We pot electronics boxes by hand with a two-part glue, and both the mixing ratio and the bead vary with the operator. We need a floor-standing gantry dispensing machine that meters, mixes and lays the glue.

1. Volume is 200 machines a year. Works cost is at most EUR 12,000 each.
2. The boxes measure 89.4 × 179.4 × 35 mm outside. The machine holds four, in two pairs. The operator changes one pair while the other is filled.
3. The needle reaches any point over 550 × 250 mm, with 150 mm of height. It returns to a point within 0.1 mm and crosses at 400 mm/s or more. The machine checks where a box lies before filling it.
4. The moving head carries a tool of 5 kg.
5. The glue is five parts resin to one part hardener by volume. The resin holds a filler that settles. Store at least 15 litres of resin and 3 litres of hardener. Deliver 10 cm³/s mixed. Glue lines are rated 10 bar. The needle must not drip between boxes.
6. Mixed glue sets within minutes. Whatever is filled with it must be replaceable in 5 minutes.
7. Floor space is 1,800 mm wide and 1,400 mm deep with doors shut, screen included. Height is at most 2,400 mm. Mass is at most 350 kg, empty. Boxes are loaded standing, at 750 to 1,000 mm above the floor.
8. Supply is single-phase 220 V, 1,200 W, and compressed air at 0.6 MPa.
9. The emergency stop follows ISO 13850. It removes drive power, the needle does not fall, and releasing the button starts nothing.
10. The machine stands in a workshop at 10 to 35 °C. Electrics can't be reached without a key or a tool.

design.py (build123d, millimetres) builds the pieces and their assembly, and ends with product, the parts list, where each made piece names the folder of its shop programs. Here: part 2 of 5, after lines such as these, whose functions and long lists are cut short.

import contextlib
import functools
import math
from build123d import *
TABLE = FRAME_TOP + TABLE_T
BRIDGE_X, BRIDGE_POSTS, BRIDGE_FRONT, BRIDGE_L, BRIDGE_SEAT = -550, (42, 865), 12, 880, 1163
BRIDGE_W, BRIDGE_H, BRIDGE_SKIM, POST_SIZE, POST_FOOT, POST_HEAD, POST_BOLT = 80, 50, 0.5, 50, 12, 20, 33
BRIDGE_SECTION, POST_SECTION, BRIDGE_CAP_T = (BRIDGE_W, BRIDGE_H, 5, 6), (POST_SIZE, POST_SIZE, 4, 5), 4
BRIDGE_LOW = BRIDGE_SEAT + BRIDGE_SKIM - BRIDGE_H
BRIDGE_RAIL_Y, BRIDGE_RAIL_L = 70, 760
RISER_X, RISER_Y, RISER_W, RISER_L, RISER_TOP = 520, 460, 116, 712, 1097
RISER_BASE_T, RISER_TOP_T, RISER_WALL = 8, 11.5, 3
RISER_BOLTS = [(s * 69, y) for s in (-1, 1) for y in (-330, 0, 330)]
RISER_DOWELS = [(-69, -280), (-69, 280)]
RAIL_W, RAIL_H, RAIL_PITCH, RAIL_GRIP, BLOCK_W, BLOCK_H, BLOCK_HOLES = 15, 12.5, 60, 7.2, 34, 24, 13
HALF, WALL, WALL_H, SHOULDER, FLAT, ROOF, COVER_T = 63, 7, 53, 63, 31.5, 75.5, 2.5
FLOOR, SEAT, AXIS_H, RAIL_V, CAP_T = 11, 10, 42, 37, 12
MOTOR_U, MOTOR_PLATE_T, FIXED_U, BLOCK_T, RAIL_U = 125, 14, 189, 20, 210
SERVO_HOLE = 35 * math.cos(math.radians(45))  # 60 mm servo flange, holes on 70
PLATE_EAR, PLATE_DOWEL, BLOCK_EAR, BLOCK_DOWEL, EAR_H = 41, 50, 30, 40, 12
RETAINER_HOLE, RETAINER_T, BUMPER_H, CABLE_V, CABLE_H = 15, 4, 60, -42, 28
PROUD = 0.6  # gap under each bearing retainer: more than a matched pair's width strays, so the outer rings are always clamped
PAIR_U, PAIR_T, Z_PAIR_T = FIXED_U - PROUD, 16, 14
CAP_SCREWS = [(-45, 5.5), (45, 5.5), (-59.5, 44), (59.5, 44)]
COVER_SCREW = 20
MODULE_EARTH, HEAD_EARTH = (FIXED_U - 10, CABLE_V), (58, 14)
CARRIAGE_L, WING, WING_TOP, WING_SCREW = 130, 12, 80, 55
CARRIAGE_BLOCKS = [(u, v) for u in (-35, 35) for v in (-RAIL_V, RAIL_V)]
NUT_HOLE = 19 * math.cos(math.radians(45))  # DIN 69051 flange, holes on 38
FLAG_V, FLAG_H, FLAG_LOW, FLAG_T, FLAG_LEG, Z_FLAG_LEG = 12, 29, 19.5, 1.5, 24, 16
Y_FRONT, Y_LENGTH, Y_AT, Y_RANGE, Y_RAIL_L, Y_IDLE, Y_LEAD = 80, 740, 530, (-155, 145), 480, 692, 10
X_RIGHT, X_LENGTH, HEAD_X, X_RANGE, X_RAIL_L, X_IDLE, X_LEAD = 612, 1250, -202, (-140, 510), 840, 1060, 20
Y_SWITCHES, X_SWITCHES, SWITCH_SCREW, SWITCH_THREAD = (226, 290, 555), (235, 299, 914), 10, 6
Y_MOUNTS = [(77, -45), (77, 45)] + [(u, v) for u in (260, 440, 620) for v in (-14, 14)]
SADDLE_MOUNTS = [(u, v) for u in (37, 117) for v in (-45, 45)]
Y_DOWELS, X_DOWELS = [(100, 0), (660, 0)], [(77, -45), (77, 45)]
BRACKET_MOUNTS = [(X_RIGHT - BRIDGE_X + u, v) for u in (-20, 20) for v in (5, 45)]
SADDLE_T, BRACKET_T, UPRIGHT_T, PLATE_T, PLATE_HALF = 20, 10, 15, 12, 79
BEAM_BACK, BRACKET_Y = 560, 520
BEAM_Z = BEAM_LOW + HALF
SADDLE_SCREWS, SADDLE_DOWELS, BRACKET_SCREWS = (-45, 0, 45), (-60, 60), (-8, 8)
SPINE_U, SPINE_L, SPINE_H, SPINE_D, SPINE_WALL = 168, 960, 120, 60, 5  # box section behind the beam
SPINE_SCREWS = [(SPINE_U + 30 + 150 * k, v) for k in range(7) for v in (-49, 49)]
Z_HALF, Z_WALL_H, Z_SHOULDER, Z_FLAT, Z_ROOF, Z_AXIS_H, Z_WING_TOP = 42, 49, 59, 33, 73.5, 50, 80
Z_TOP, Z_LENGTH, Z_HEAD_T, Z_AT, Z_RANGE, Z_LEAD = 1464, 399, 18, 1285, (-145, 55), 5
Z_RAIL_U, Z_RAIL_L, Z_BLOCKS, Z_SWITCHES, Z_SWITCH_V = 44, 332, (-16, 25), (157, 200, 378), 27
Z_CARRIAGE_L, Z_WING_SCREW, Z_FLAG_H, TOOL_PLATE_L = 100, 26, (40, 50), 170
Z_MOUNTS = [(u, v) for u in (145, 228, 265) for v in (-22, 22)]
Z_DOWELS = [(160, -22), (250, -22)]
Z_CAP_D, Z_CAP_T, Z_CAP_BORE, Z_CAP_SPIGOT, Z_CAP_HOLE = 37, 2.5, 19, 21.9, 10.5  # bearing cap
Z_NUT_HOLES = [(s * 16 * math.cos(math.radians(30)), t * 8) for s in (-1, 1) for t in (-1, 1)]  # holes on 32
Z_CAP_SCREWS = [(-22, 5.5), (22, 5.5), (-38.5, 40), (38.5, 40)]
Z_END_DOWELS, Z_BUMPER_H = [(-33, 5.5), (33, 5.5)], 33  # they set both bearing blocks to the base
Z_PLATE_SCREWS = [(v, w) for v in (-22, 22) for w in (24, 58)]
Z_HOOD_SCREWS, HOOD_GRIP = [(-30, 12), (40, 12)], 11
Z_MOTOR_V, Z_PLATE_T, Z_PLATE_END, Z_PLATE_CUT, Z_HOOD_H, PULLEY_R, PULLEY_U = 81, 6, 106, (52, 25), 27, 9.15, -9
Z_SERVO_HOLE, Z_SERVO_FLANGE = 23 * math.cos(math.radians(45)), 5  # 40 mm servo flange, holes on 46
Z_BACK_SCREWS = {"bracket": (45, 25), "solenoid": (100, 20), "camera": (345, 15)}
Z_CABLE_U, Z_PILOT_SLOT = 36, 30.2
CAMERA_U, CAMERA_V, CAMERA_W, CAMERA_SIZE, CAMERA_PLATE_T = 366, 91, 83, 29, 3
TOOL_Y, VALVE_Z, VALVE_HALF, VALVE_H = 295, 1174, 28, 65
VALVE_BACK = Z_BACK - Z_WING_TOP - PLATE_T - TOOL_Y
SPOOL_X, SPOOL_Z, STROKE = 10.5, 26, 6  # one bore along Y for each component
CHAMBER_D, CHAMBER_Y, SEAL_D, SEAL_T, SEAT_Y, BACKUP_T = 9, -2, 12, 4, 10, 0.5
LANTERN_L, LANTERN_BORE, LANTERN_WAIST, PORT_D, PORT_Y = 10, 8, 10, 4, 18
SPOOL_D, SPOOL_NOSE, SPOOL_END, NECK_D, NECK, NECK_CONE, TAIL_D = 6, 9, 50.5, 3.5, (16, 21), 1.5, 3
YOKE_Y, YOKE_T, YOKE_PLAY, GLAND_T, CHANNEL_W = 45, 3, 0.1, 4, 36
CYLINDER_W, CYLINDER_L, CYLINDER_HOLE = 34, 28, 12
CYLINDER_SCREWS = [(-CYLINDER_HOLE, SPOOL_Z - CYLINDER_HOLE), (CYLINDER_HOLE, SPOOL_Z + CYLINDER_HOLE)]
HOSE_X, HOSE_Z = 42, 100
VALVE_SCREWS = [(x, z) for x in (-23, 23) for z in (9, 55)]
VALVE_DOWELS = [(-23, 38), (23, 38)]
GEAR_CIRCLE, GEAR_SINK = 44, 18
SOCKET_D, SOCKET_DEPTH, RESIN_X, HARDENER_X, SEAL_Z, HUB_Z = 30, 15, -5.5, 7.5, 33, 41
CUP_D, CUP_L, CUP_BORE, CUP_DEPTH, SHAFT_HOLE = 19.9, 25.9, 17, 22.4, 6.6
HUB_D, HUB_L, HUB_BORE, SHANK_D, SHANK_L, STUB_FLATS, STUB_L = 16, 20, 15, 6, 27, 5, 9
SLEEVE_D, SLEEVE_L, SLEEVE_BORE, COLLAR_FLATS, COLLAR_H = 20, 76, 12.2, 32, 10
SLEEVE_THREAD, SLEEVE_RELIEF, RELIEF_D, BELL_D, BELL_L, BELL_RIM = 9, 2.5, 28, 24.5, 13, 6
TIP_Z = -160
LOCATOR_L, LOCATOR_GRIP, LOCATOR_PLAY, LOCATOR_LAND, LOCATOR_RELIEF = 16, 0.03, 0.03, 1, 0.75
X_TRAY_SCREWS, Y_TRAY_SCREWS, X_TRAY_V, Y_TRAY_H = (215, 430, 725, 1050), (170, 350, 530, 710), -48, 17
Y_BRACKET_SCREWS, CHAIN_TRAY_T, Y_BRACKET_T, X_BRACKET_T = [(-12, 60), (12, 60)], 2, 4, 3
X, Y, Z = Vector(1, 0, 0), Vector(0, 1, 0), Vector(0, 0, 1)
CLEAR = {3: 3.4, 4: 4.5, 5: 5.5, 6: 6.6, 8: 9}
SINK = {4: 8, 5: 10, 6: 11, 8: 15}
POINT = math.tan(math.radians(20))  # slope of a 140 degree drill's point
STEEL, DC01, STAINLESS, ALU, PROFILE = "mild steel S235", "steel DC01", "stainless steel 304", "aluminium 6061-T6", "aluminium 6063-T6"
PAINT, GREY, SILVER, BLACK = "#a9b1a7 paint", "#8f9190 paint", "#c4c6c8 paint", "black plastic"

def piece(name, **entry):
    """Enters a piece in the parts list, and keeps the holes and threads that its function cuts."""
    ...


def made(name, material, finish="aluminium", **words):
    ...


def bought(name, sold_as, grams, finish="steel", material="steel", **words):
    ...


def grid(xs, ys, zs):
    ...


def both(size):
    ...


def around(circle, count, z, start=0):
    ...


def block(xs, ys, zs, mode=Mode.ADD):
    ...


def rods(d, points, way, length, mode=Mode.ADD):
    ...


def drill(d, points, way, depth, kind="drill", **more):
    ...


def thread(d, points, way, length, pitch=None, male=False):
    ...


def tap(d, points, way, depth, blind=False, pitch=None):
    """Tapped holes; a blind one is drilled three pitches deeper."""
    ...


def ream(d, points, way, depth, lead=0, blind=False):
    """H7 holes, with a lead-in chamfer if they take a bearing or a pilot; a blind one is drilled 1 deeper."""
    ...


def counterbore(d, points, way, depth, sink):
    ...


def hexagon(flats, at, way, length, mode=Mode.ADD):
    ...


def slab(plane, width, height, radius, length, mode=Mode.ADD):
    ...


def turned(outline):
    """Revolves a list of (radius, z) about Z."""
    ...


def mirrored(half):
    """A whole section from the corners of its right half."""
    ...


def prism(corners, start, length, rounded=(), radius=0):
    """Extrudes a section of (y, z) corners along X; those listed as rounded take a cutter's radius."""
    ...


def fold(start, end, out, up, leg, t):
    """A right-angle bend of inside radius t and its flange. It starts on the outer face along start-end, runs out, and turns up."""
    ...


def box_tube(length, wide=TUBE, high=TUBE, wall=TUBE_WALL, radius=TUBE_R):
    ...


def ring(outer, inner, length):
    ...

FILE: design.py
# ---------------------------------------------------------------- left bridge and right riser

def rail_holes(length, start=0):
    count = int((length - 20) // RAIL_PITCH) + 1
    return [start + (length - (count - 1) * RAIL_PITCH) / 2 + k * RAIL_PITCH for k in range(count)]


def rail_seat(start, length, v, top, depth):
    slab(Plane(origin=(start + length / 2, v, top)), length + 12, RAIL_W + 0.2, 5.5, -depth, Mode.SUBTRACT)


@made("Post foot", STEEL, GREY)
def make_post_foot():
    with BuildPart() as part:
        slab(Plane.XY, 2 * POST_BOLT + 18, 2 * POST_BOLT + 18, 5, POST_FOOT)
        drill(CLEAR[8], grid(both(POST_BOLT), both(POST_BOLT), [0]), Z, POST_FOOT)
        drill(20, [(0, 0, 0)], Z, POST_FOOT)
    return part.part


@made("Bridge post", STEEL, GREY)
def make_bridge_post():
    with BuildPart() as part:
        box_tube(BRIDGE_LOW - POST_HEAD - POST_FOOT - TABLE, *POST_SECTION)
    return part.part


@made("Post head", STEEL, GREY)
def make_post_head():
    with BuildPart() as part:
        slab(Plane.XY, 76, 64, 4, POST_HEAD)
    return part.part


@made("Bridge beam", STEEL, GREY)
def make_bridge_beam():
    start = BRIDGE_RAIL_Y - BRIDGE_FRONT
    with BuildPart() as part:
        box_tube(BRIDGE_L, *BRIDGE_SECTION)
        rail_seat(start, BRIDGE_RAIL_L, 0, BRIDGE_H / 2, BRIDGE_SKIM)
        tap(4, grid(rail_holes(BRIDGE_RAIL_L, start), [0], [BRIDGE_H / 2 - BRIDGE_SKIM]), -Z, 5 - BRIDGE_SKIM)
    return part.part


@made("Bridge cap", STEEL, GREY)
def make_bridge_cap():
    with BuildPart() as part:
        with BuildSketch():
            Polygon(*mirrored([(45, 0), (45, 52), (34, 67)]), align=None)
        extrude(amount=BRIDGE_CAP_T)
    return part.part


@made("Riser base", STEEL, GREY)
def make_riser_base():
    with BuildPart() as part:
        with BuildSketch():
            RectangleRounded(160, RISER_L + 16, 5)
            RectangleRounded(RISER_W - 36, RISER_L - 60, 15, mode=Mode.SUBTRACT)
        extrude(amount=RISER_BASE_T)
        drill(CLEAR[8], [(x, y, 0) for x, y in RISER_BOLTS], Z, RISER_BASE_T)
        ream(8, [(x, y, 0) for x, y in RISER_DOWELS], Z, RISER_BASE_T)
    return part.part


@made("Riser wall", STEEL, GREY)
def make_riser_wall():
    high, t = RISER_TOP - RISER_TOP_T - RISER_BASE_T - TABLE, RISER_WALL
    with BuildPart() as part:
        block((RISER_W / 2 - t, RISER_W / 2), (2 * t - RISER_L / 2, RISER_L / 2), (0, high))
        fold((RISER_W / 2, 2 * t - RISER_L / 2, 0), (RISER_W / 2, 2 * t - RISER_L / 2, high), -Y, -X, RISER_W - t, t)
    return part.part


@made("Riser top", STEEL, GREY)
def make_riser_top():
    with BuildPart() as part:
        slab(Plane.XY, RISER_L + 10, 2 * HALF, 2, RISER_TOP_T)
        tap(6, [(Y_FRONT + u - RISER_Y, v, RISER_TOP_T) for u, v in Y_MOUNTS], -Z, RISER_TOP_T)
        ream(5, [(Y_FRONT + u - RISER_Y, v, RISER_TOP_T) for u, v in Y_DOWELS], -Z, RISER_TOP_T)
    return part.part


# ---------------------------------------------------------------- guides and ball screws

GUIDE = "profile rail guide EG15"


def rail(length):
    with BuildPart() as part:
        prism(mirrored([(RAIL_W / 2, 0), (RAIL_W / 2, 4), (6, 5.5), (6, 8), (RAIL_W / 2, 9.5), (RAIL_W / 2, RAIL_H)]), 0, length)
        holes = grid(rail_holes(length), [0], [RAIL_H])
        drill(CLEAR[4], holes, -Z, RAIL_H)
        drill(7.5, holes, -Z, RAIL_H - RAIL_GRIP)
    return part.part


@bought("Y rail", GUIDE, 560)
def make_y_rail():
    return rail(Y_RAIL_L)


@bought("X rail", GUIDE, 1000)
def make_x_rail():
    return rail(X_RAIL_L)


@bought("Z rail", GUIDE, 400)
def make_z_rail():
    return rail(Z_RAIL_L)


@bought("Bridge rail", GUIDE, 950)
def make_bridge_rail():
    return rail(BRIDGE_RAIL_L)


def guide_block(length, holes):
    with BuildPart() as part:
        block(both(length / 2), both(BLOCK_W / 2 - 0.5), (4.5, BLOCK_H - 1))
        block(both(length / 2 - 8), both(BLOCK_W / 2), (4.5, BLOCK_H))
        with BuildSketch(Plane.YZ.offset(-length / 2)):
            Polygon(*mirrored([(7.55, 0), (7.55, 4), (6.05, 5.5), (6.05, 8), (7.55, 9.5), (7.55, RAIL_H + 0.05)]), align=None)
        extrude(amount=length, dir=X, mode=Mode.SUBTRACT)
        tap(4, grid(holes, both(BLOCK_HOLES), [BLOCK_H]), -Z, 6)
    return part.part


@bought("Guide block", GUIDE, 150)
def make_guide_block():
    return guide_block(57, both(BLOCK_HOLES))


@bought("Short guide block", GUIDE, 90)
def make_short_guide_block():
    return guide_block(40, [0])


def ball_screw(idle):
    """Ends machined for a 12 mm fixed and a 10 mm supported bearing; Z runs from the motor end of the module."""
    end, nut, shoulder, far = MOTOR_U + 34, MOTOR_U + 49, PAIR_U + PAIR_T, idle + BLOCK_T
    with BuildPart() as part:
        turned([(0, end), (4.5, end), (5, end + 0.5), (5, nut), (6, nut), (6, shoulder), (7.5, shoulder), (7.5, far - 8), (5, far - 8),
                (5, far), (4, far), (4, far + 1.05), (5, far + 1.05), (5, far + 3.5), (4.5, far + 4), (0, far + 4)])
        thread(12, [(0, 0, nut)], Z, PAIR_U - 3 - nut, pitch=1, male=True)
    return part.part


def ball_nut(shaft, body, length, flange, flats, holes, clear):
    """A flanged nut; its body points to -Z."""
    with BuildPart() as part:
        with BuildSketch():
            Circle(flange / 2)
            Rectangle(flange, flats, mode=Mode.INTERSECT)
        extrude(amount=10)
        rods(body - 0.04, [(0, 0, 0)], -Z, length)
        drill(shaft + 0.1, [(0, 0, 10)], -Z, length + 10)
        drill(clear, [(*p, 0) for p in holes], Z, 10)
    return part.part


NUT_HOLES = [p[:2] for p in grid(both(NUT_HOLE), both(NUT_HOLE), [0])]


@bought("Y screw", "ball screw 15 x 10", 680)
def make_y_screw():
    return ball_screw(Y_IDLE)


@bought("Y nut", "ball screw 15 x 10", 190)
def make_y_nut():
    return ball_nut(15, 28, 34, 48, 40, NUT_HOLES, CLEAR[5])


@bought("X screw", "ball screw 15 x 20", 1150)
def make_x_screw():
    return ball_screw(X_IDLE)


@bought("X nut", "ball screw 15 x 20", 190)
def make_x_nut():
    return ball_nut(15, 28, 34, 48, 40, NUT_HOLES, CLEAR[5])


@bought("Z screw", "ball screw 12 x 5", 330)
def make_z_screw():
    far = Z_LENGTH - CAP_T
    with BuildPart() as part:
        turned([(0, -26), (2.5, -26), (3, -25.5), (3, -9), (4, -9), (4, 14), (6, 14), (6, far), (3, far), (3, far + 6), (2.5, far + 6.5), (0, far + 6.5)])
        block(both(3), (-4, -2.5), (-26, -9), Mode.SUBTRACT)
        thread(8, [(0, 0, -9)], Z, 7, pitch=1, male=True)
    return part.part


@bought("Z nut", "ball screw 12 x 5", 110)
def make_z_nut():
    return ball_nut(12, 24, 26, 40, 30, Z_NUT_HOLES, CLEAR[4])


@bought("Fixed outer ring", "angular contact bearing pair 7001A DF 12x28x16", 30)
def make_fixed_outer_ring():
    return ring(28, 18, PAIR_T)


@bought("Fixed inner ring", "angular contact bearing pair 7001A DF 12x28x16", 16)
def make_fixed_inner_ring():
    return ring(17.8, 12, PAIR_T)


@piece("Idle outer ring", bought="BEARING 6000")
def make_idle_outer_ring():
    return ring(26, 15.3, 8)


@piece("Idle inner ring", bought="BEARING 6000")
def make_idle_inner_ring():
    return ring(15.1, 10, 8)


@bought("Z outer ring", "angular contact bearing pair 708A DF 8x22x14", 18)
def make_z_outer_ring():
    return ring(22, 13, Z_PAIR_T)


@bought("Z inner ring", "angular contact bearing pair 708A DF 8x22x14", 8)
def make_z_inner_ring():
    return ring(12.8, 8, Z_PAIR_T)


@piece("Z idle outer ring", bought="BEARING 626")
def make_z_idle_outer_ring():
    return ring(19, 10.4, 6)


@piece("Z idle inner ring", bought="BEARING 626")
def make_z_idle_inner_ring():
    return ring(10.2, 6, 6)


def clip(groove, outside, thick):
    r, rim = groove / 2, outside / 2
    with BuildPart() as part:
        with BuildSketch():
            Circle(rim)
            Circle(r, mode=Mode.SUBTRACT)
            jaw = [(0, 0.825 * r), (0.625 * r, 0.825 * r), (rim, 0.65 * r)]
            Polygon(*[(x, -y) for x, y in jaw], *reversed(jaw), align=None, mode=Mode.SUBTRACT)
        extrude(amount=thick)
    return part.part


@piece("Clip", bought="DIN6799 8")
def make_clip():
    return clip(8, 16, 1)


SPACER, Z_SPACER = (16, 12.1, 5), (12, 8.1, 2.4)  # outside, bore, length


@made("Bearing spacer", "steel C45", "blackened steel")
def make_bearing_spacer():
    return ring(*SPACER)


@made("Z spacer", "steel C45", "blackened steel")
def make_z_spacer():
    return ring(*Z_SPACER)


def shaft_nut(d, flats, high):
    """A square bearing nut; a set screw in its side locks it on the thread."""
    with BuildPart() as part:
        with BuildSketch():
            Rectangle(flats, flats)
            Circle(0.58 * flats, mode=Mode.INTERSECT)
        extrude(amount=high)
        tap(d, [(0, 0, 0)], Z, high, pitch=1)
        hexagon(1.5, (0, flats / 2, high / 2), -Y, 1.5, Mode.SUBTRACT)
    return part.part


SHAFT_NUT_T, Z_SHAFT_NUT_T = 8, 6.5


@bought("Shaft nut", "bearing lock nut RN12, M12 x 1, with locking screw", 14, "blackened steel")
def make_shaft_nut():
    return shaft_nut(12, 19, SHAFT_NUT_T)


@bought("Z shaft nut", "bearing lock nut RN8, M8 x 1, with locking screw", 7, "blackened steel")
def make_z_shaft_nut():
    return shaft_nut(8, 14, Z_SHAFT_NUT_T)


def coupling(bore, waist):
    with BuildPart() as part:
        turned([(7, 0), (16, 0), (16, 12), (waist / 2, 12), (waist / 2, 22), (16, 22), (16, 34), (bore / 2, 34), (bore / 2, 17), (7, 17)])
        block((0, 16), both(0.5), (0, 11), Mode.SUBTRACT)
        block((0, 16), both(0.5), (23, 34), Mode.SUBTRACT)
        drill(5.5, grid([11], [16], (6, 28)), -Y, 10)
    return part.part


@bought("Coupling", "clamp coupling 32 x 34, bores 14 and 10", 65, "aluminium", "aluminium")
def make_coupling():
    return coupling(10, 26)


def bumper(d, high):
    with BuildPart() as part:
        turned([(0, -6), (2, -6), (2, 0), (d / 2, 0), (d / 2 - 0.5, high), (0, high)])
        thread(4, [(0, 0, 0)], -Z, 6, male=True)
    return part.part


@bought("Bumper", "polyurethane bumper 10 x 6 with M4 stud", 2, "#c98a2b plastic", "TPU")
def make_bumper():
    return bumper(10, 6)


@bought("Long bumper", "polyurethane bumper 12 x 12, 95 Shore A, with M4 stud", 3, "#c98a2b plastic", "TPU")
def make_long_bumper():
    """Stops X or Y from full speed before the heads of the nut's screws reach the block."""
    return bumper(12, 12)


@bought("Limit switch", "inductive sensor 8 x 23, range 2.5, 24 V PNP NC", 6, "#d9731f plastic", "PBT-GF30")
def make_limit_switch():
    with BuildPart() as part:
        block((-4, 7), both(4), (0, 4))
        block((-16, -4), both(4), (0, 7.5))
        drill(CLEAR[3], [(0, 0, 0)], Z, 4)
    return part.part


@bought("Cable bush", "push-in cable bush for an 18 mm hole", 3, BLACK, "TPE")
def make_cable_bush():
    with BuildPart() as part:
        turned([(7, -4), (10, -4), (11, 0), (9.1, 0), (9.1, 6.5), (7, 6.5)])
    return part.part


# ---------------------------------------------------------------- servo motors: the flange is on z = 0, the shaft points to +Z

def servo_case(length):
    with BuildPart() as part:
        with BuildSketch():
            Rectangle(60, 60)
            chamfer(vertices(), 13)
        extrude(amount=-length)
        slab(Plane.XY, 60, 60, 5, -7)
        rods(49.96, [(0, 0, 0)], Z, 3)
        block((-42, -30), both(10), (-45, -25))
        block((-42, -30), both(10), (8 - length, 26 - length))
        drill(CLEAR[5], grid(both(SERVO_HOLE), both(SERVO_HOLE), [0]), -Z, length)
        drill(9.5, grid(both(SERVO_HOLE), both(SERVO_HOLE), [-7]), -Z, length)
        drill(14.2, [(0, 0, 3)], -Z, 13)
        drill(30.4, [(0, 0, -10)], -Z, 46)
    return part.part


def servo_rotor():
    with BuildPart() as part:
        turned([(0, -55.9), (15, -55.9), (15, -10.1), (7, -10.1), (7, 29.5), (6.5, 30), (0, 30)])
    return part.part


Y_SERVO, X_SERVO = "AC servo motor 400 W 220 V, 1.27 Nm, with encoder", "AC servo motor 200 W 220 V, 0.64 Nm, with encoder"
Z_SERVO = "AC servo motor 100 W 220 V, 0.32 Nm, with encoder and 24 V brake"
Y_MOTOR_L, X_MOTOR_L, Z_MOTOR_L = 105, 85, 95


@bought("Y motor", Y_SERVO, 1000, "black paint")
def make_y_motor():
    return servo_case(Y_MOTOR_L)


@bought("Y rotor", Y_SERVO, 300)
def make_y_rotor():
    return servo_rotor()


@bought("X motor", X_SERVO, 680, "black paint")
def make_x_motor():
    return servo_case(X_MOTOR_L)


@bought("X rotor", X_SERVO, 220)
def make_x_rotor():
    return servo_rotor()


def z_servo_case(top, bottom):
    """A length of the 40 mm servo's case, with room for a key in each corner."""
    with BuildSketch(Plane.XY.offset(bottom)) as section:
        Rectangle(40, 40)
        chamfer(section.vertices(), 9)
        with GridLocations(2 * Z_SERVO_HOLE, 2 * Z_SERVO_HOLE, 2, 2):
            Circle(3.8, mode=Mode.SUBTRACT)
    extrude(section.sketch, top - bottom)


@bought("Z motor", Z_SERVO, 480, "#9b9a95 paint")
def make_z_motor():
    with BuildPart() as part:
        slab(Plane.XY, 40, 40, 3, -Z_SERVO_FLANGE)
        z_servo_case(-Z_SERVO_FLANGE, -50)
        rods(29.96, [(0, 0, 0)], Z, 2.5)
        block((20, 30), both(8), (-38, -18))
        drill(CLEAR[4], grid(both(Z_SERVO_HOLE), both(Z_SERVO_HOLE), [0]), -Z, Z_SERVO_FLANGE)
        drill(8.2, [(0, 0, 2.5)], -Z, 10.5)
        drill(20.4, [(0, 0, -8)], -Z, 34)
    return part.part


@bought("Z brake and encoder", Z_SERVO, 200, BLACK)
def make_z_brake_and_encoder():
    with BuildPart() as part:
        z_servo_case(-50, -Z_MOTOR_L)
        block((20, 28), both(8), (-72, -56))
    return part.part


@bought("Z rotor", Z_SERVO, 100)
def make_z_rotor():
    with BuildPart() as part:
        turned([(0, -41.9), (10, -41.9), (10, -8.1), (4, -8.1), (4, 24.5), (3.5, 25), (0, 25)])
        block(both(4), (-5, -3.5), (8, 25), Mode.SUBTRACT)
    return part.part


def pulley(bore):
    with BuildPart() as part:
        turned([(bore / 2, 0), (9, 0), (9, 6), (11.5, 6), (11.5, 7), (PULLEY_R, 7), (PULLEY_R, 17), (11.5, 17), (11.5, 18), (bore / 2, 18)])
        drill(1.7, around(2 * PULLEY_R - 0.6, 20, 7), Z, 10)
        tap(3, [(0, -9, 3)], Y, 9)
    return part.part


@bought("Screw pulley", "toothed pulley 3GT 20 teeth, bore 6", 13, "aluminium", "aluminium")
def make_screw_pulley():
    return pulley(6)


@bought("Motor pulley", "toothed pulley 3GT 20 teeth, bore 8", 12, "aluminium", "aluminium")
def make_motor_pulley():
    return pulley(8)


@bought("Belt", "toothed belt 3GT 222 x 9", 6, "black rubber", "rubber")
def make_belt():
    with BuildPart() as part:
        with BuildSketch(Plane(origin=(Z_MOTOR_V / 2, 0, 7.5))):
            SlotCenterToCenter(Z_MOTOR_V, 2 * PULLEY_R + 2.6)
            SlotCenterToCenter(Z_MOTOR_V, 2 * PULLEY_R, mode=Mode.SUBTRACT)
        extrude(amount=9)
    return part.part


# ---------------------------------------------------------------- X and Y modules

def channel(half, high):
    return mirrored([(half, 0), (half, high), (half - WALL, high), (half - WALL, FLOOR)])


def cap_outline(half, shoulder, flat, roof):
    return mirrored([(half, 0), (half, shoulder), (flat, roof)])


def cover_section(half, shoulder, flat, roof):
    slope = math.atan2(roof - shoulder, half - flat)
    edge = half - 2
    lip = roof - (edge - flat) * math.tan(slope)
    half_way = [(flat, roof), (edge, lip), (edge, lip + COVER_T / math.cos(slope)), (flat + COVER_T * math.tan(slope / 2), roof + COVER_T)]
    return mirrored(half_way)


BIG, SMALL = (HALF, SHOULDER, FLAT, ROOF), (Z_HALF, Z_SHOULDER, Z_FLAT, Z_ROOF)


def standing_places(idle):
    """Where the motor plate and the two bearing blocks stand: (x, screw y, dowel y)."""
    return [(MOTOR_U + MOTOR_PLATE_T / 2, PLATE_EAR, PLATE_DOWEL), (FIXED_U + BLOCK_T / 2, BLOCK_EAR, BLOCK_DOWEL), (idle + BLOCK_T / 2, BLOCK_EAR, BLOCK_DOWEL)]


def switch_screws(switches):
    """The last switch is turned round, so that both limits have their heads outward."""
    return [u + SWITCH_SCREW for u in switches[:-1]] + [switches[-1] - SWITCH_SCREW]


def switch_holes(switches, v):
    """Tapped two diameters deep, and relieved from the back."""
    drill(CLEAR[3], grid(switch_screws(switches), [v], [0]), Z, FLOOR - SWITCH_THREAD)
    tap(3, grid(switch_screws(switches), [v], [FLOOR]), -Z, SWITCH_THREAD)


def module_base(length, rail_length, idle, switches, mounts, dowels):
    prism(channel(HALF, WALL_H), CAP_T, length - 2 * CAP_T)
    for v in both(RAIL_V):
        rail_seat(RAIL_U, rail_length, v, FLOOR, FLOOR - SEAT)
    tap(4, grid(rail_holes(rail_length, RAIL_U), both(RAIL_V), [SEAT]), -Z, SEAT)
    for u, ear, pin in standing_places(idle):
        tap(5, grid([u], both(ear), [FLOOR]), -Z, FLOOR)
        ream(4, grid([u], both(pin), [FLOOR]), -Z, FLOOR)
    switch_holes(switches, 0)
    tap(4, [(*MODULE_EARTH, FLOOR)], -Z, FLOOR)
    drill(CLEAR[6], [(u, v, FLOOR) for u, v in mounts], -Z, FLOOR)
    ream(5, [(u, v, FLOOR) for u, v in dowels], -Z, FLOOR)
    for u, way in ((CAP_T, X), (length - CAP_T, -X)):
        tap(4, [(u, v, w) for v, w in CAP_SCREWS], way, 10, blind=True)


@made("Y base", PROFILE)
def make_y_base():
    with BuildPart() as part:
        module_base(Y_LENGTH, Y_RAIL_L, Y_IDLE, Y_SWITCHES, Y_MOUNTS, Y_DOWELS)
        tap(4, grid(Y_TRAY_SCREWS, [-HALF], [Y_TRAY_H]), Y, WALL)
    return part.part


@made("X base", PROFILE)
def make_x_base():
    with BuildPart() as part:
        module_base(X_LENGTH, X_RAIL_L, X_IDLE, X_SWITCHES, SADDLE_MOUNTS + BRACKET_MOUNTS, X_DOWELS)
        tap(6, [(u, v, 0) for u, v in SPINE_SCREWS], Z, FLOOR)
    return part.part


@made("Spine", PROFILE)
def make_spine():
    """A closed section on the back of the X base, which stiffens the span against twist. Its front face is on z = 0."""
    with BuildPart() as part:
        with BuildSketch(Plane.YZ.offset(SPINE_U)), Locations((0, -SPINE_D / 2)):
            Rectangle(SPINE_H, SPINE_D)
            Rectangle(SPINE_H - 2 * SPINE_WALL, SPINE_D - 2 * SPINE_WALL, mode=Mode.SUBTRACT)
        extrude(amount=SPINE_L)
        drill(CLEAR[6], [(u, v, 0) for u, v in SPINE_SCREWS], -Z, SPINE_WALL)
        drill(SINK[6], [(u, v, -SPINE_D) for u, v in SPINE_SCREWS], Z, SPINE_WALL)  # for screw and key
        tap(4, grid(X_TRAY_SCREWS, [X_TRAY_V], [-SPINE_D]), Z, SPINE_WALL)
    return part.part


def cover(length, sizes, first=CAP_T / 2):
    with BuildPart() as part:
        prism(cover_section(*sizes), 0, length)
        drill(CLEAR[4], grid((first, length - CAP_T / 2), both(COVER_SCREW), [sizes[3] + COVER_T]), -Z, COVER_T)
    return part.part


@made("Y cover", PROFILE)
def make_y_cover():
    return cover(Y_LENGTH, BIG)


@made("X cover", PROFILE)
def make_x_cover():
    return cover(X_LENGTH, BIG)


def end_cap(sizes, thick, screws):
    """An end cap with its outer face on x = 0."""
    prism(cap_outline(*sizes), 0, thick)
    drill(CLEAR[4], [(0, v, w) for v, w in screws], X, thick)
    tap(4, grid([thick / 2], both(COVER_SCREW), [sizes[3]]), -Z, 8, blind=True)


@made("Motor cap", ALU)
def make_motor_cap():
    with BuildPart() as part:
        end_cap(BIG, CAP_T, CAP_SCREWS)
        drill(18, [(0, CABLE_V, CABLE_H)], X, CAP_T)
        tap(5, [(0, v, w) for v, w in Y_BRACKET_SCREWS], X, CAP_T)
    return part.part


@made("End cap", ALU)
def make_end_cap():
    with BuildPart() as part:
        end_cap(BIG, CAP_T, CAP_SCREWS)
    return part.part


def eared(half, top, thick, ear, pin):
    """A block that stands on the base's floor, with a screw and a dowel in each ear."""
    prism(mirrored([(pin + 5, FLOOR), (pin + 5, FLOOR + EAR_H), (half, FLOOR + EAR_H), (half, top)]), 0, thick, [(half, FLOOR + EAR_H)], 3.5)
    drill(CLEAR[5], grid([thick / 2], both(ear), [FLOOR + EAR_H]), -Z, EAR_H)
    ream(4, grid([thick / 2], both(pin), [FLOOR + EAR_H]), -Z, EAR_H)


@made("Motor plate", ALU)
def make_motor_plate():
    with BuildPart() as part:
        eared(32, AXIS_H + 30, MOTOR_PLATE_T, PLATE_EAR, PLATE_DOWEL)
        ream(50, [(0, 0, AXIS_H)], X, MOTOR_PLATE_T, lead=0.5)
        tap(5, [(0, v, AXIS_H + w) for _, v, w in grid([0], both(SERVO_HOLE), both(SERVO_HOLE))], X, MOTOR_PLATE_T)
    return part.part


def retainer_holes(u):
    return [(u, v, AXIS_H + w) for _, v, w in grid([0], both(RETAINER_HOLE), both(RETAINER_HOLE))]


@made("Fixed block", ALU)
def make_fixed_block():
    with BuildPart() as part:
        eared(21, 66, BLOCK_T, BLOCK_EAR, BLOCK_DOWEL)
        ream(28, [(0, 0, AXIS_H)], X, PAIR_T - PROUD, lead=0.5)
        drill(23, [(0, 0, AXIS_H)], X, BLOCK_T)
        tap(4, [*retainer_holes(0), (0, 0, BUMPER_H)], X, BLOCK_T)
    return part.part


@made("Idle block", ALU)
def make_idle_block():
    with BuildPart() as part:
        eared(21, 66, BLOCK_T, BLOCK_EAR, BLOCK_DOWEL)
        ream(26, [(BLOCK_T, 0, AXIS_H)], -X, BLOCK_T, lead=0.5)
        tap(4, [(0, 0, BUMPER_H)], X, BLOCK_T)
    return part.part


@made("Bearing retainer", STEEL, "blackened steel")
def make_bearing_retainer():
    with BuildPart() as part:
        slab(Plane.XY, 42, 42, 4, RETAINER_T)
        drill(23, [(0, 0, 0)], Z, RETAINER_T)
        drill(CLEAR[4], grid(both(RETAINER_HOLE), both(RETAINER_HOLE), [0]), Z, RETAINER_T)
    return part.part


def block_screws(top):
    return [(u + a, v + b, top) for u, v in CARRIAGE_BLOCKS for a in both(BLOCK_HOLES) for b in both(BLOCK_HOLES)]


DECK, BLOCK_TOP, BLOCK_GRIP, KEEL, BELLY = 62.5, SEAT + BLOCK_H, 19.5, (19, 23), 55


@made("Carriage", ALU)
def make_carriage():
    end, wing = CARRIAGE_L / 2, HALF + WING / 2
    with BuildPart() as part:
        prism(mirrored([KEEL, (KEEL[0], BLOCK_TOP), (BELLY, BLOCK_TOP), (BELLY, WALL_H + 1), (HALF + WING, WALL_H + 1), (HALF + WING, WING_TOP),
                        (HALF, WING_TOP), (HALF, DECK)]), -end, CARRIAGE_L)
        counterbore(4, block_screws(DECK), -Z, DECK - BLOCK_TOP, DECK - BLOCK_TOP - BLOCK_GRIP)
        tap(6, grid(both(WING_SCREW), both(wing), [WING_TOP]), -Z, 15, blind=True)
        ream(5, grid([0], both(wing), [WING_TOP]), -Z, 10, blind=True)
        ream(28, [(end, 0, AXIS_H)], -X, 36, lead=0.5)
        drill(17, [(end, 0, AXIS_H)], -X, CARRIAGE_L)
        tap(5, [(end, v, AXIS_H + w) for v, w in NUT_HOLES], -X, 12, blind=True)
        tap(3, grid([-end], both(FLAG_V), [FLAG_H]), X, 8, blind=True)
    return part.part


def flag(wide, high, leg, holes):
    """A switch flag that lies against x = 0 and hooks under the carriage toward +X."""
    with BuildPart() as part:
        block((-FLAG_T, 0), both(wide / 2), (FLAG_LOW + 2 * FLAG_T, high))
        fold((-FLAG_T, -wide / 2, FLAG_LOW + 2 * FLAG_T), (-FLAG_T, wide / 2, FLAG_LOW + 2 * FLAG_T), -Z, X, leg, FLAG_T)
        drill(CLEAR[3], [(0, v, w) for v, w in holes], -X, FLAG_T)
    return part.part


@made("Flag", DC01, "zinc steel")
def make_flag():
    return flag(34, 33.5, FLAG_LEG, [(v, FLAG_H) for v in both(FLAG_V)])


# ---------------------------------------------------------------- what joins the modules

def wing_plate(thick, sunk):
    """A plate on the wings of a carriage, in the module's directions."""
    wing = HALF + WING / 2
    slab(Plane.XY, CARRIAGE_L, 2 * PLATE_HALF, 3, thick)
    screws = grid(both(WING_SCREW), both(wing), [thick])
    counterbore(6, screws, -Z, thick, sunk) if sunk else drill(CLEAR[6], screws, -Z, thick)
    ream(5, grid([0], both(wing), [thick]), -Z, thick)


SADDLE_ROW = BEAM_BACK + UPRIGHT_T / 2 - Y_AT


@made("Saddle", ALU)
def make_saddle():
    with BuildPart() as part:
        wing_plate(SADDLE_T, 7)
        counterbore(6, grid([SADDLE_ROW], SADDLE_SCREWS, [0]), Z, SADDLE_T, 7)
        ream(5, grid([SADDLE_ROW], SADDLE_DOWELS, [SADDLE_T]), -Z, SADDLE_T)
    return part.part


def upright(wide, high, centre, mounts, feet, dowels=(), beam_dowels=()):
    """A plate behind the beam: X to the right, Z up from the beam's underside."""
    with BuildPart() as part:
        block(both(wide / 2), (0, UPRIGHT_T), (0, high))
        tap(6, [(X_RIGHT - u - centre, 0, HALF - v) for u, v in mounts], Y, UPRIGHT_T)
        tap(6, grid(feet, [UPRIGHT_T / 2], [0]), Z, 15, blind=True)
        if dowels:
            ream(5, grid(dowels, [UPRIGHT_T / 2], [0]), Z, 10, blind=True)
            ream(5, [(X_RIGHT - u - centre, 0, HALF - v) for u, v in beam_dowels], Y, UPRIGHT_T)
    return part.part


@made("Saddle upright", ALU)
def make_saddle_upright():
    return upright(148, 120, RISER_X, SADDLE_MOUNTS, SADDLE_SCREWS, SADDLE_DOWELS, X_DOWELS)


@made("Bracket upright", ALU)
def make_bracket_upright():
    return upright(64, 72, BRIDGE_X, BRACKET_MOUNTS, BRACKET_SCREWS)


BRACKET_ROW = BEAM_BACK + UPRIGHT_T / 2 - BRACKET_Y


@made("Bracket foot", ALU, "dark grey paint")
def make_bracket_foot():
    with BuildPart() as part:
        slab(Plane(origin=(0, 12, 0)), 64, 90, 3, BRACKET_T)
        holes = grid(both(BLOCK_HOLES), both(BLOCK_HOLES), [BRACKET_T])
        drill(5, holes, -Z, BRACKET_T)  # oversize, to set the block parallel
        drill(SINK[4], holes, -Z, 4.2)
        drill(CLEAR[6], grid(BRACKET_SCREWS, [BRACKET_ROW], [0]), Z, BRACKET_T)
    return part.part

@made("Head plate", ALU)
def make_head_plate():
    with BuildPart() as part:
        wing_plate(PLATE_T, 0)
        tap(5, [(-v, BEAM_Z - Z_TOP + u, PLATE_T) for u, v in Z_MOUNTS], -Z, PLATE_T)
        ream(5, [(-v, BEAM_Z - Z_TOP + u, PLATE_T) for u, v in Z_DOWELS], -Z, PLATE_T)
    return part.part


# ---------------------------------------------------------------- Z module

@made("Z base", PROFILE)
def make_z_base():
    with BuildPart() as part:
        prism(channel(Z_HALF, Z_WALL_H), Z_HEAD_T, Z_LENGTH - Z_HEAD_T - CAP_T)
        rail_seat(Z_RAIL_U, Z_RAIL_L, 0, FLOOR, FLOOR - SEAT)
        tap(4, grid(rail_holes(Z_RAIL_L, Z_RAIL_U), [0], [SEAT]), -Z, SEAT)
        switch_holes(Z_SWITCHES, Z_SWITCH_V)
        drill(CLEAR[5], [(u, v, FLOOR) for u, v in Z_MOUNTS], -Z, FLOOR)
        ream(5, [(u, v, FLOOR) for u, v in Z_DOWELS], -Z, FLOOR)
        for u, v in Z_BACK_SCREWS.values():
            tap(4, grid([u], both(v), [0]), Z, FLOOR)
        drill(8, [(Z_CABLE_U, Z_HALF, 20)], -Y, WALL)
        for u, way in ((Z_HEAD_T, X), (Z_LENGTH - CAP_T, -X)):
            tap(4, [(u, v, w) for v, w in Z_CAP_SCREWS], way, 10, blind=True)
            ream(4, [(u, v, w) for v, w in Z_END_DOWELS], way, 10)
    return part.part


@made("Z cover", PROFILE)
def make_z_cover():
    return cover(Z_LENGTH, SMALL, Z_HEAD_T / 2)


@made("Z head block", ALU)
def make_z_head_block():
    with BuildPart() as part:
        end_cap(SMALL, Z_HEAD_T, Z_CAP_SCREWS)
        drill(SINK[4] - 0.5, [(0, v, w) for v, w in Z_CAP_SCREWS[:2]], X, 6)
        drill(SINK[4] + 1, [(0, v, w) for v, w in Z_CAP_SCREWS[2:]], X, 6)
        ream(22, [(0, 0, Z_AXIS_H)], X, Z_PAIR_T, lead=0.5)
        drill(18, [(0, 0, Z_AXIS_H)], X, Z_HEAD_T)
        tap(4, [(0, v, w) for v, w in Z_PLATE_SCREWS], X, Z_HEAD_T)
        tap(4, [(0, 0, Z_BUMPER_H)], X, Z_HEAD_T)
        ream(4, [(0, v, w) for v, w in Z_END_DOWELS], X, Z_HEAD_T)
    return part.part


@made("Z foot block", ALU)
def make_z_foot_block():
    with BuildPart() as part:
        end_cap(SMALL, CAP_T, Z_CAP_SCREWS)
        ream(19, [(CAP_T, 0, Z_AXIS_H)], -X, 7, lead=0.5)  # the bearing floats
        drill(15, [(CAP_T, 0, Z_AXIS_H)], -X, 8.5)
        tap(4, [(0, 0, Z_BUMPER_H)], X, CAP_T)
        ream(4, [(CAP_T, v, w) for v, w in Z_END_DOWELS], -X, LOCATOR_L / 2 + 1, blind=True)
    return part.part


Z_DECK, Z_BRIDGE, Z_HUMP, Z_BELLY = 66, 61, 24, 33


@made("Z carriage", ALU)
def make_z_carriage():
    end, wing = Z_CARRIAGE_L / 2, Z_HALF + WING / 2
    with BuildPart() as part:
        prism(mirrored([(Z_BELLY, BLOCK_TOP), (Z_BELLY, Z_WALL_H + 1), (Z_HALF + WING, Z_WALL_H + 1), (Z_HALF + WING, Z_WING_TOP), (Z_HALF, Z_WING_TOP),
                        (Z_HALF, Z_BRIDGE), (Z_HUMP, Z_BRIDGE), (Z_HUMP, Z_DECK)]), -end, Z_CARRIAGE_L)
        counterbore(4, grid(Z_BLOCKS, both(BLOCK_HOLES), [Z_DECK]), -Z, Z_DECK - BLOCK_TOP, Z_DECK - BLOCK_TOP - BLOCK_GRIP)
        tap(5, grid(both(Z_WING_SCREW), both(wing), [Z_WING_TOP]), -Z, 15, blind=True)
        ream(5, grid([0], both(wing), [Z_WING_TOP]), -Z, 10, blind=True)
        ream(24, [(-end, 0, Z_AXIS_H)], X, 27, lead=0.5)
        drill(14, [(-end, 0, Z_AXIS_H)], X, Z_CARRIAGE_L)
        tap(4, [(-end, v, Z_AXIS_H + w) for v, w in Z_NUT_HOLES], X, 12, blind=True)
        tap(3, grid([end], [Z_SWITCH_V], Z_FLAG_H), -X, 8, blind=True)
    return part.part


@made("Z flag", DC01, "zinc steel")
def make_z_flag():
    return flag(11, 55, Z_FLAG_LEG, [(0, w) for w in Z_FLAG_H])


def z_servo_holes(u):
    return [(u, Z_MOTOR_V + v, Z_AXIS_H + w) for _, v, w in grid([0], both(Z_SERVO_HOLE), both(Z_SERVO_HOLE))]


def z_cap_holes(u):
    return [(u, v, Z_AXIS_H + w) for _, v, w in grid([0], both(Z_CAP_HOLE), both(Z_CAP_HOLE))]


Z_CAP_REACH = Z_PLATE_T + PROUD


@made("Z bearing cap", "steel C45", "blackened steel")
def make_z_bearing_cap():
    """Its spigot passes through the motor plate and clamps the outer rings; its flange stays clear of the plate."""
    with BuildPart() as part:
        turned([(Z_CAP_BORE / 2, 0), (Z_CAP_SPIGOT / 2 - 0.3, 0), (Z_CAP_SPIGOT / 2, 0.3), (Z_CAP_SPIGOT / 2, Z_CAP_REACH), (Z_CAP_D / 2, Z_CAP_REACH),
                (Z_CAP_D / 2, Z_CAP_REACH + Z_CAP_T), (Z_CAP_BORE / 2, Z_CAP_REACH + Z_CAP_T)])
        drill(CLEAR[3], grid(both(Z_CAP_HOLE), both(Z_CAP_HOLE), [Z_CAP_REACH + Z_CAP_T]), -Z, Z_CAP_T)
    return part.part


Z_DEEP = Z_ROOF + COVER_T


def belt_case(length, wall=0, mode=Mode.ADD):
    """The outline of the motor plate and its hood, from x = 0 toward -X."""
    with BuildSketch(Plane.YZ) as section:
        Polygon((-Z_HALF, 0), (Z_PLATE_CUT[0], 0), (Z_PLATE_END, Z_PLATE_CUT[1]), (Z_PLATE_END, Z_DEEP), (-Z_HALF, Z_DEEP), align=None)
        fillet(section.vertices(), 4)
        if wall:
            offset(amount=-wall)
    extrude(section.sketch, length - wall, dir=-X, mode=mode)


@made("Z motor plate", ALU)
def make_z_motor_plate():
    with BuildPart() as part:
        belt_case(Z_PLATE_T)
        with BuildSketch(Plane.YZ):  # slots to tension the belt
            with Locations((Z_MOTOR_V, Z_AXIS_H)):
                SlotCenterToCenter(3, Z_PILOT_SLOT)
                with GridLocations(2 * Z_SERVO_HOLE, 2 * Z_SERVO_HOLE, 2, 2):
                    SlotCenterToCenter(3, CLEAR[4])
        extrude(amount=-Z_PLATE_T, mode=Mode.SUBTRACT)
        drill(Z_CAP_SPIGOT + 0.3, [(0, 0, Z_AXIS_H)], -X, Z_PLATE_T)
        tap(3, z_cap_holes(0), -X, Z_PLATE_T)
        drill(CLEAR[4], [(0, v, w) for v, w in Z_PLATE_SCREWS], -X, Z_PLATE_T)
        tap(4, [(0, v, w) for v, w in (*Z_HOOD_SCREWS, HEAD_EARTH)], -X, Z_PLATE_T)
    return part.part


@made("Belt hood", "PA12", SILVER)
def make_belt_hood():
    with BuildPart() as part:
        belt_case(Z_HOOD_H)
        fillet(part.edges().group_by(Axis.X)[0], 3)
        belt_case(Z_HOOD_H, 2.5, Mode.SUBTRACT)
        posts = [(0, v, w) for v, w in Z_HOOD_SCREWS]
        rods(12, posts, -X, Z_HOOD_H - 1)
        counterbore(4, [(-Z_HOOD_H, v, w) for _, v, w in posts], X, Z_HOOD_H, Z_HOOD_H - HOOD_GRIP)
    return part.part


@made("Tool plate", ALU)
def make_tool_plate():
    wing, behind_valve = Z_HALF + WING / 2, lambda holes: [(Z_AT - VALVE_Z - z, x, 0) for x, z in holes]
    with BuildPart() as part:
        slab(Plane(origin=((TOOL_PLATE_L - Z_CARRIAGE_L) / 2 - 5, 0, 0)), TOOL_PLATE_L, 2 * wing + 14, 3, PLATE_T)
        drill(CLEAR[5], grid(both(Z_WING_SCREW), both(wing), [0]), Z, PLATE_T)
        ream(5, grid([0], both(wing), [0]), Z, PLATE_T)
        counterbore(5, behind_valve(VALVE_SCREWS), Z, PLATE_T, 6)
        counterbore(4, behind_valve(CYLINDER_SCREWS), Z, PLATE_T, 6)
        ream(4, behind_valve(VALVE_DOWELS), Z, PLATE_T)
    return part.part


def air_valve():
    with BuildPart() as part:
        block(both(13), both(30), (0, 18))
        block(both(11), (30, 62), (0.5, 20))
        drill(CLEAR[4], grid([0], both(Z_BACK_SCREWS["solenoid"][1]), [0]), Z, 18)
    return part.part


@bought("Solenoid valve", "5/2 solenoid air valve 24 V 2 W", 110, "dark grey paint", "aluminium")
def make_solenoid_valve():
    return air_valve()


@bought("Tank air valve", "3/2 direct-acting solenoid air valve, normally closed, 0 to 0.7 MPa, 24 V 4 W", 110, "dark grey paint", "aluminium")
def make_tank_air_valve():
    """It needs no pilot pressure. Without current it shuts the supply and vents both tanks."""
    return air_valve()


@made("Camera plate", STEEL, "black paint")
def make_camera_plate():
    """It reaches round the side of the Z module, and brings the camera forward over the work."""
    (u, v), t, side = Z_BACK_SCREWS["camera"], CAMERA_PLATE_T, CAMERA_V - CAMERA_SIZE / 2
    top, bottom = u - 10, CAMERA_U + 19
    with BuildPart() as part:
        block((top, bottom), (-v - 10, side - 2 * t), (-t, 0))
        fold((top, side - 2 * t, -t), (bottom, side - 2 * t, -t), Y, Z, CAMERA_W + t + 12, t)
        drill(CLEAR[4], grid([u], both(v), [0]), -Z, t)
        drill(CLEAR[3], grid((CAMERA_U - 10, CAMERA_U + 10), [side], [CAMERA_W]), -Y, t)
    return part.part


@bought("Camera", "industrial camera 29 x 29, 5 V 2 W, with C-mount lens", 170, BLACK, "aluminium")
def make_camera():
    with BuildPart() as part:
        slab(Plane(origin=(-20, 0, CAMERA_SIZE / 2), x_dir=Y, z_dir=X), CAMERA_SIZE, CAMERA_SIZE, 3, 42)
        for d, start, length in ((25, 22, 8), (28, 30, 14), (26, 44, 10), (28, 54, 20)):
            rods(d, [(start, 0, CAMERA_SIZE / 2)], X, length)
        drill(22, [(74, 0, CAMERA_SIZE / 2)], -X, 4)
        tap(3, grid(both(10), [0], [0]), Z, 6)
    return part.part


@bought("Motor plug", "in-line servo plug and socket", 25, "#3a3a44 plastic", "PA6")
def make_motor_plug():
    with BuildPart() as part:
        slab(Plane.XY, 26, 22, 4, 52)
        slab(Plane.XY.offset(20), 30, 26, 4, 12)
        drill(5, grid(both(5), [0], [0]), Z, 52)
    return part.part


# ---------------------------------------------------------------- mixing valve

def spool_axes(y):
    return grid(both(SPOOL_X), [y], [SPOOL_Z])


def gear_screws(z):
    return around(GEAR_CIRCLE, 4, z)


@made("Valve body", ALU)
def make_valve_body():
    """Resin and hardener each have a bore and an outlet of their own: they first meet in the tube, which is thrown away."""
    top, back, axis = VALVE_H, VALVE_HALF, [(0, 0, VALVE_H)]
    with BuildPart() as part:
        slab(Plane.XY, 2 * VALVE_HALF, 2 * VALVE_HALF, 3, top)
        ream(20, axis, -Z, top - SEAL_Z - SEAL_T, lead=0.5)  # gearhead pilot
        ream(SEAL_D, [(0, 0, SEAL_Z + SEAL_T)], -Z, SEAL_T)  # seal seat
        drill(SHAFT_HOLE, axis, -Z, top)
        tap(SOCKET_D, [(0, 0, 0)], Z, SOCKET_DEPTH - 4.5, blind=True, pitch=1.5)
        drill(6, [(RESIN_X, 0, SOCKET_DEPTH)], Z, SPOOL_Z + 3 - SOCKET_DEPTH)  # resin outlet, which also flushes the shaft
        with Locations((RESIN_X, 0, SPOOL_Z + 3)):
            Cone(3, 0, 3 * POINT, align=(Align.CENTER, Align.CENTER, Align.MIN), mode=Mode.SUBTRACT)  # the drill's point
        drill(4.2, [(HARDENER_X, 0, SOCKET_DEPTH)], Z, SPOOL_Z - SOCKET_DEPTH)  # hardener outlet
        tap(5, [(HARDENER_X, 0, SOCKET_DEPTH)], Z, 6)  # for its check valve
        drill(CHAMBER_D, spool_axes(back), -Y, back - CHAMBER_Y)
        ream(SEAL_D, spool_axes(back), -Y, back - SEAT_Y + BACKUP_T, lead=0.5)
        for s in (-1, 1):
            drill(PORT_D, [(s * VALVE_HALF, PORT_Y, SPOOL_Z)], -s * X, VALVE_HALF - SPOOL_X)
            tap(10, [(s * VALVE_HALF, PORT_Y, SPOOL_Z)], -s * X, 7.5, blind=True, pitch=1)
        drill(CLEAR[4], gear_screws(top), -Z, top - GEAR_SINK)
        drill(SINK[4], gear_screws(0), Z, GEAR_SINK)
        tap(5, [(x, back, z) for x, z in VALVE_SCREWS], -Y, 13, blind=True)
        ream(4, [(x, back, z) for x, z in VALVE_DOWELS], -Y, LOCATOR_L / 2 + 1, blind=True)
    return part.part


@made("Valve frame", ALU)
def make_valve_frame():
    """Its front wall holds the rod seals in. The channel behind is open, so a leak shows and never reaches the other component."""
    front = VALVE_HALF
    with BuildPart() as part:
        block(both(VALVE_HALF), (front, VALVE_BACK), (0, VALVE_H))
        block(both(CHANNEL_W / 2), (front + GLAND_T, VALVE_BACK), (0, VALVE_H), Mode.SUBTRACT)
        drill(SHAFT_HOLE, spool_axes(front), Y, GLAND_T)
        drill(CLEAR[5], [(x, front, z) for x, z in VALVE_SCREWS], Y, VALVE_BACK - front)
        for y, way in ((front, Y), (VALVE_BACK, -Y)):
            ream(4, [(x, y, z) for x, z in VALVE_DOWELS], way, 10, blind=True)
    return part.part


def spool_outline():
    """(diameter, y) from nose to tail, as it stands when shut."""
    (a, b), near, far = NECK, YOKE_Y - YOKE_PLAY, YOKE_Y + YOKE_T + YOKE_PLAY
    return [(SPOOL_D - 1, SPOOL_NOSE), (SPOOL_D, SPOOL_NOSE + 0.8), (SPOOL_D, a - NECK_CONE), (NECK_D, a), (NECK_D, b), (SPOOL_D, b + NECK_CONE),
            (SPOOL_D, near), (TAIL_D, near), (TAIL_D, far), (SPOOL_D, far), (SPOOL_D, SPOOL_END)]


@made("Spool", "stainless steel 303", "stainless steel")
def make_spool():
    """Pushed forward, its neck opens the seat seal. Drawn back, its head shuts the seal and then sucks 70 mm3 back from the outlet."""
    with BuildPart() as part:
        turned([(0, SPOOL_NOSE), *[(d / 2, y) for d, y in spool_outline()], (0, SPOOL_END)])
    return part.part


@bought("Spool seal", "pressure rod seal 6 x 12 x 4", 1, "black rubber", "rubber EPDM")
def make_spool_seal():
    return ring(SEAL_D + 0.4, SPOOL_D - 0.4, SEAL_T)  # its lips are drawn as they stand free


LANTERN_D, BACKUP_D, LANTERN_PORT = SEAL_D - 0.1, SEAL_D - 0.2, PORT_Y - SEAT_Y - SEAL_T
LANTERN_GROOVE = [LANTERN_PORT + s for s in both(PORT_D / 2 + 0.5)]


@made("Lantern", "stainless steel 303", "stainless steel")
def make_lantern():
    """Keeps seat seal and rod seal apart; its waist leads the inlet to the cross hole, however it is turned."""
    a, b = LANTERN_GROOVE
    with BuildPart() as part:
        turned([(LANTERN_BORE / 2, 0), (LANTERN_D / 2, 0), (LANTERN_D / 2, a), (LANTERN_WAIST / 2, a), (LANTERN_WAIST / 2, b), (LANTERN_D / 2, b),
                (LANTERN_D / 2, LANTERN_L), (LANTERN_BORE / 2, LANTERN_L)])
        drill(PORT_D, [(LANTERN_WAIST / 2, 0, LANTERN_PORT)], -X, LANTERN_WAIST)
    return part.part


@made("Backup ring", STAINLESS, "stainless steel")
def make_backup_ring():
    """Bridges the chamber's mouth, so that the line's pressure can't push the seat seal into it."""
    return ring(BACKUP_D, SHAFT_HOLE, BACKUP_T)


@made("Yoke", STAINLESS, "stainless steel")
def make_yoke():
    """Its two forks drop into the spools' tails, so both move as one."""
    with BuildPart() as part:
        with BuildSketch():
            with Locations((0, 1)):
                RectangleRounded(CHANNEL_W - 3, 14, 1.5)
            with Locations(*[(x, -5) for x in both(SPOOL_X)]):
                SlotCenterToCenter(10, TAIL_D + 0.4, rotation=90, mode=Mode.SUBTRACT)
        extrude(amount=YOKE_T)
        drill(CLEAR[4], [(0, 0, 0)], Z, YOKE_T)
    return part.part


@bought("Check valve", "screw-in check valve nozzle M5 with captive seal, opens at 1 bar", 2, "stainless steel", "stainless steel")
def make_check_valve():
    """Lets the hardener out well below the resin's outlet, and no resin in. Its ball and spring are left out"""
    with BuildPart() as part:
        rods(5, [(0, 0, 0)], Z, 4.5)
        hexagon(5, (0, 0, 0), -Z, 4)
        rods(3.5, [(0, 0, -4)], -Z, 4)
        drill(2, [(0, 0, 4.5)], -Z, 12.5)
        thread(5, [(0, 0, 0)], Z, 4.5, male=True)
    return part.part


CYLINDER = "compact air cylinder 20 x 6, double acting"
ROD_OUT = VALVE_BACK - CYLINDER_L - YOKE_Y - YOKE_T


@bought("Valve cylinder", CYLINDER, 75, "dark grey paint", "aluminium")
def make_valve_cylinder():
    """Its back is on z = 0; the rod points to +Z."""
    with BuildPart() as part:
        slab(Plane.XY, CYLINDER_W, CYLINDER_W, 4, CYLINDER_L)
        drill(8.2, [(0, 0, CYLINDER_L)], -Z, 12)
        drill(20, [(0, 0, 5)], Z, 5 + STROKE)
        tap(4, [(x, z - SPOOL_Z, 0) for x, z in CYLINDER_SCREWS], Z, 9)
    return part.part


@bought("Valve piston", CYLINDER, 18)
def make_valve_piston():
    end = CYLINDER_L + ROD_OUT
    with BuildPart() as part:
        turned([(0, 5), (9.95, 5), (9.95, 10), (4, 10), (4, end), (0, end)])
        tap(4, [(0, 0, end)], -Z, 8)
    return part.part


@bought("Hose fitting", "swivel elbow M10 x 1 with captive seal, for a 10 mm hose", 70, "stainless steel", "stainless steel")
def make_hose_fitting():
    """Its stud points to -Z, its hose end to +X."""
    out, rise = HOSE_X - VALVE_HALF, HOSE_Z - SPOOL_Z
    with BuildPart() as part:
        rods(10, [(0, 0, -6)], Z, out + 6)
        hexagon(14, (0, 0, 0), Z, 6)
        slab(Plane.XY.offset(out - 7), 15, 14, 2, 14)
        rods(10, [(0, 0, out)], X, rise)
        hexagon(15, (rise - 18, 0, out), X, 14)
        drill(5, [(0, 0, -6)], Z, out + 8.5)
        drill(5, [(0, 0, out)], X, rise)
        thread(10, [(0, 0, 0)], -Z, 6, pitch=1, male=True)
    return part.part


MIXER = "brushless gear motor 24 V 40 W, 3:1, 0.3 Nm, with built-in driver"
GEARHEAD_H, MIXER_MOTOR_H = 47, 86


@bought("Mixer gearhead", MIXER, 330, "#2f7fb0 paint", "aluminium")
def make_mixer_gearhead():
    with BuildPart() as part:
        slab(Plane.XY, 56, 56, 4, GEARHEAD_H)
        chamfer(part.edges().group_by(Axis.Z)[-1], 2)
        rods(19.96, [(0, 0, 0)], -Z, 2)
        drill(8.2, [(0, 0, -2)], Z, 8)
        drill(20.4, [(0, 0, 6)], Z, 8)
        tap(4, gear_screws(0), Z, 10)
    return part.part


@bought("Mixer motor", MIXER, 600, "#2a2a2b paint")
def make_mixer_motor():
    with BuildPart() as part:
        with BuildSketch(Plane.XY.offset(GEARHEAD_H)):
            Rectangle(48, 48)
            chamfer(vertices(), 4)
        extrude(amount=MIXER_MOTOR_H - 14)
        slab(Plane.XY.offset(GEARHEAD_H + MIXER_MOTOR_H - 14), 49, 49, 5, 14)
        chamfer(part.edges().group_by(Axis.Z)[-1], 1.5)
    return part.part


@bought("Mixer output", MIXER, 30)
def make_mixer_output():
    with BuildPart() as part:
        turned([(0, -18), (4, -18), (4, 6.1), (10, 6.1), (10, 13.9), (0, 13.9)])
        block((3.5, 5), both(4), (-18, -4), Mode.SUBTRACT)
    return part.part


@made("Mixer shaft", "stainless steel 303", "stainless steel")
def make_mixer_shaft():
    """The element is pushed on its hexagon, which drives both ways."""
    end = -SHANK_L - STUB_L
    with BuildPart() as part:
        turned([(0, end), (SHANK_D / 2 - 0.8, end), (SHANK_D / 2, end + 0.8), (SHANK_D / 2, 0), (HUB_D / 2, 0), (HUB_D / 2, HUB_L), (0, HUB_L)])
        with BuildSketch(Plane.XY.offset(end)):
            Circle(SHANK_D)
            RegularPolygon(STUB_FLATS / 2, 6, major_radius=False, mode=Mode.SUBTRACT)
        extrude(amount=STUB_L, mode=Mode.SUBTRACT)
        ream(8, [(0, 0, HUB_L)], -Z, HUB_BORE, blind=True)
        tap(4, [(HUB_D / 2, 0, HUB_L - 7)], -X, HUB_D / 2)
    return part.part


@bought("Mixer seal", "pressure lip seal 6 x 12 x 4", 1, "black rubber", "rubber FKM")
def make_mixer_seal():
    return ring(SEAL_D + 0.2, SHANK_D, SEAL_T)


@made("Seal retainer", ALU)
def make_seal_retainer():
    """Lies between the seal and the gearhead's pilot, and takes the pressure on the seal."""
    floor = CUP_L - CUP_DEPTH
    with BuildPart() as part:
        turned([(SHAFT_HOLE / 2, 0), (CUP_D / 2, 0), (CUP_D / 2, CUP_L), (CUP_BORE / 2, CUP_L), (CUP_BORE / 2, floor),
                (SHAFT_HOLE / 2, floor - POINT * (CUP_BORE - SHAFT_HOLE) / 2)])
    return part.part


MIXING_TUBE, ELEMENT_REST = "disposable dynamic mixing tube 12 x 175 with bell mouth and push-on element", TIP_Z + 24.5


@bought("Mixing tube", MIXING_TUBE, 9, "#8d8f90 plastic", "PP")
def make_mixing_tube():
    rim, bell = SOCKET_DEPTH - BELL_RIM, BELL_D / 2 - 0.15
    with BuildPart() as part:
        turned([(11, SOCKET_DEPTH), (14, SOCKET_DEPTH), (14, rim), (bell, rim), (bell, rim - 7), (6, rim - BELL_L), (6, TIP_Z + 22), (2.5, TIP_Z + 6),
                (2, TIP_Z), (1.2, TIP_Z), (1.5, TIP_Z + 6), (3.5, ELEMENT_REST), (4.8, ELEMENT_REST), (4.8, rim - BELL_L + 0.5), (11, rim - 6.5)])
    return part.part


@bought("Mixing element", MIXING_TUBE, 4, "white plastic", "PP")
def make_mixing_element():
    """Its last blade stands on a ledge in the tube, so it comes off the shaft when the tube is pulled down."""
    top = HUB_Z - SHANK_L - 0.3
    with BuildPart() as part:
        rods(9, [(0, 0, top)], -Z, 12)
        rods(3, [(0, 0, top)], -Z, top - ELEMENT_REST)
        for k in range(12):
            with Locations(Location((0, 0, ELEMENT_REST + 4.5 + 11 * k), (0, 0, 90 * k))):
                Box(9, 1.2, 9)
        hexagon(STUB_FLATS + 0.1, (0, 0, top), -Z, STUB_L + 0.5, Mode.SUBTRACT)
    return part.part


COLLAR_TOP = -SLEEVE_THREAD - SLEEVE_RELIEF


@made("Mixer sleeve", ALU)
def make_mixer_sleeve():
    """Tightened by its hexagon to 4 N m, it presses the tube's rim on the floor of the socket."""
    with BuildPart() as part:
        turned([(0, 0), (SOCKET_D / 2 - 1, 0), (SOCKET_D / 2, -1), (SOCKET_D / 2, -SLEEVE_THREAD), (RELIEF_D / 2, -SLEEVE_THREAD), (RELIEF_D / 2, COLLAR_TOP),
                (SLEEVE_D / 2, COLLAR_TOP), (SLEEVE_D / 2, -SLEEVE_L), (0, -SLEEVE_L)])
        hexagon(COLLAR_FLATS, (0, 0, COLLAR_TOP), -Z, COLLAR_H)
        with BuildSketch(Plane.XZ):
            Polygon((0, 0), (0, -SLEEVE_L), (SLEEVE_BORE / 2, -SLEEVE_L), (SLEEVE_BORE / 2, -BELL_L - POINT * (BELL_D - SLEEVE_BORE) / 2),
                    (BELL_D / 2, -BELL_L), (BELL_D / 2, 0), align=None)
        revolve(axis=Axis.Z, mode=Mode.SUBTRACT)
        thread(SOCKET_D, [(0, 0, 0)], -Z, SLEEVE_THREAD, pitch=1.5, male=True)
    return part.part
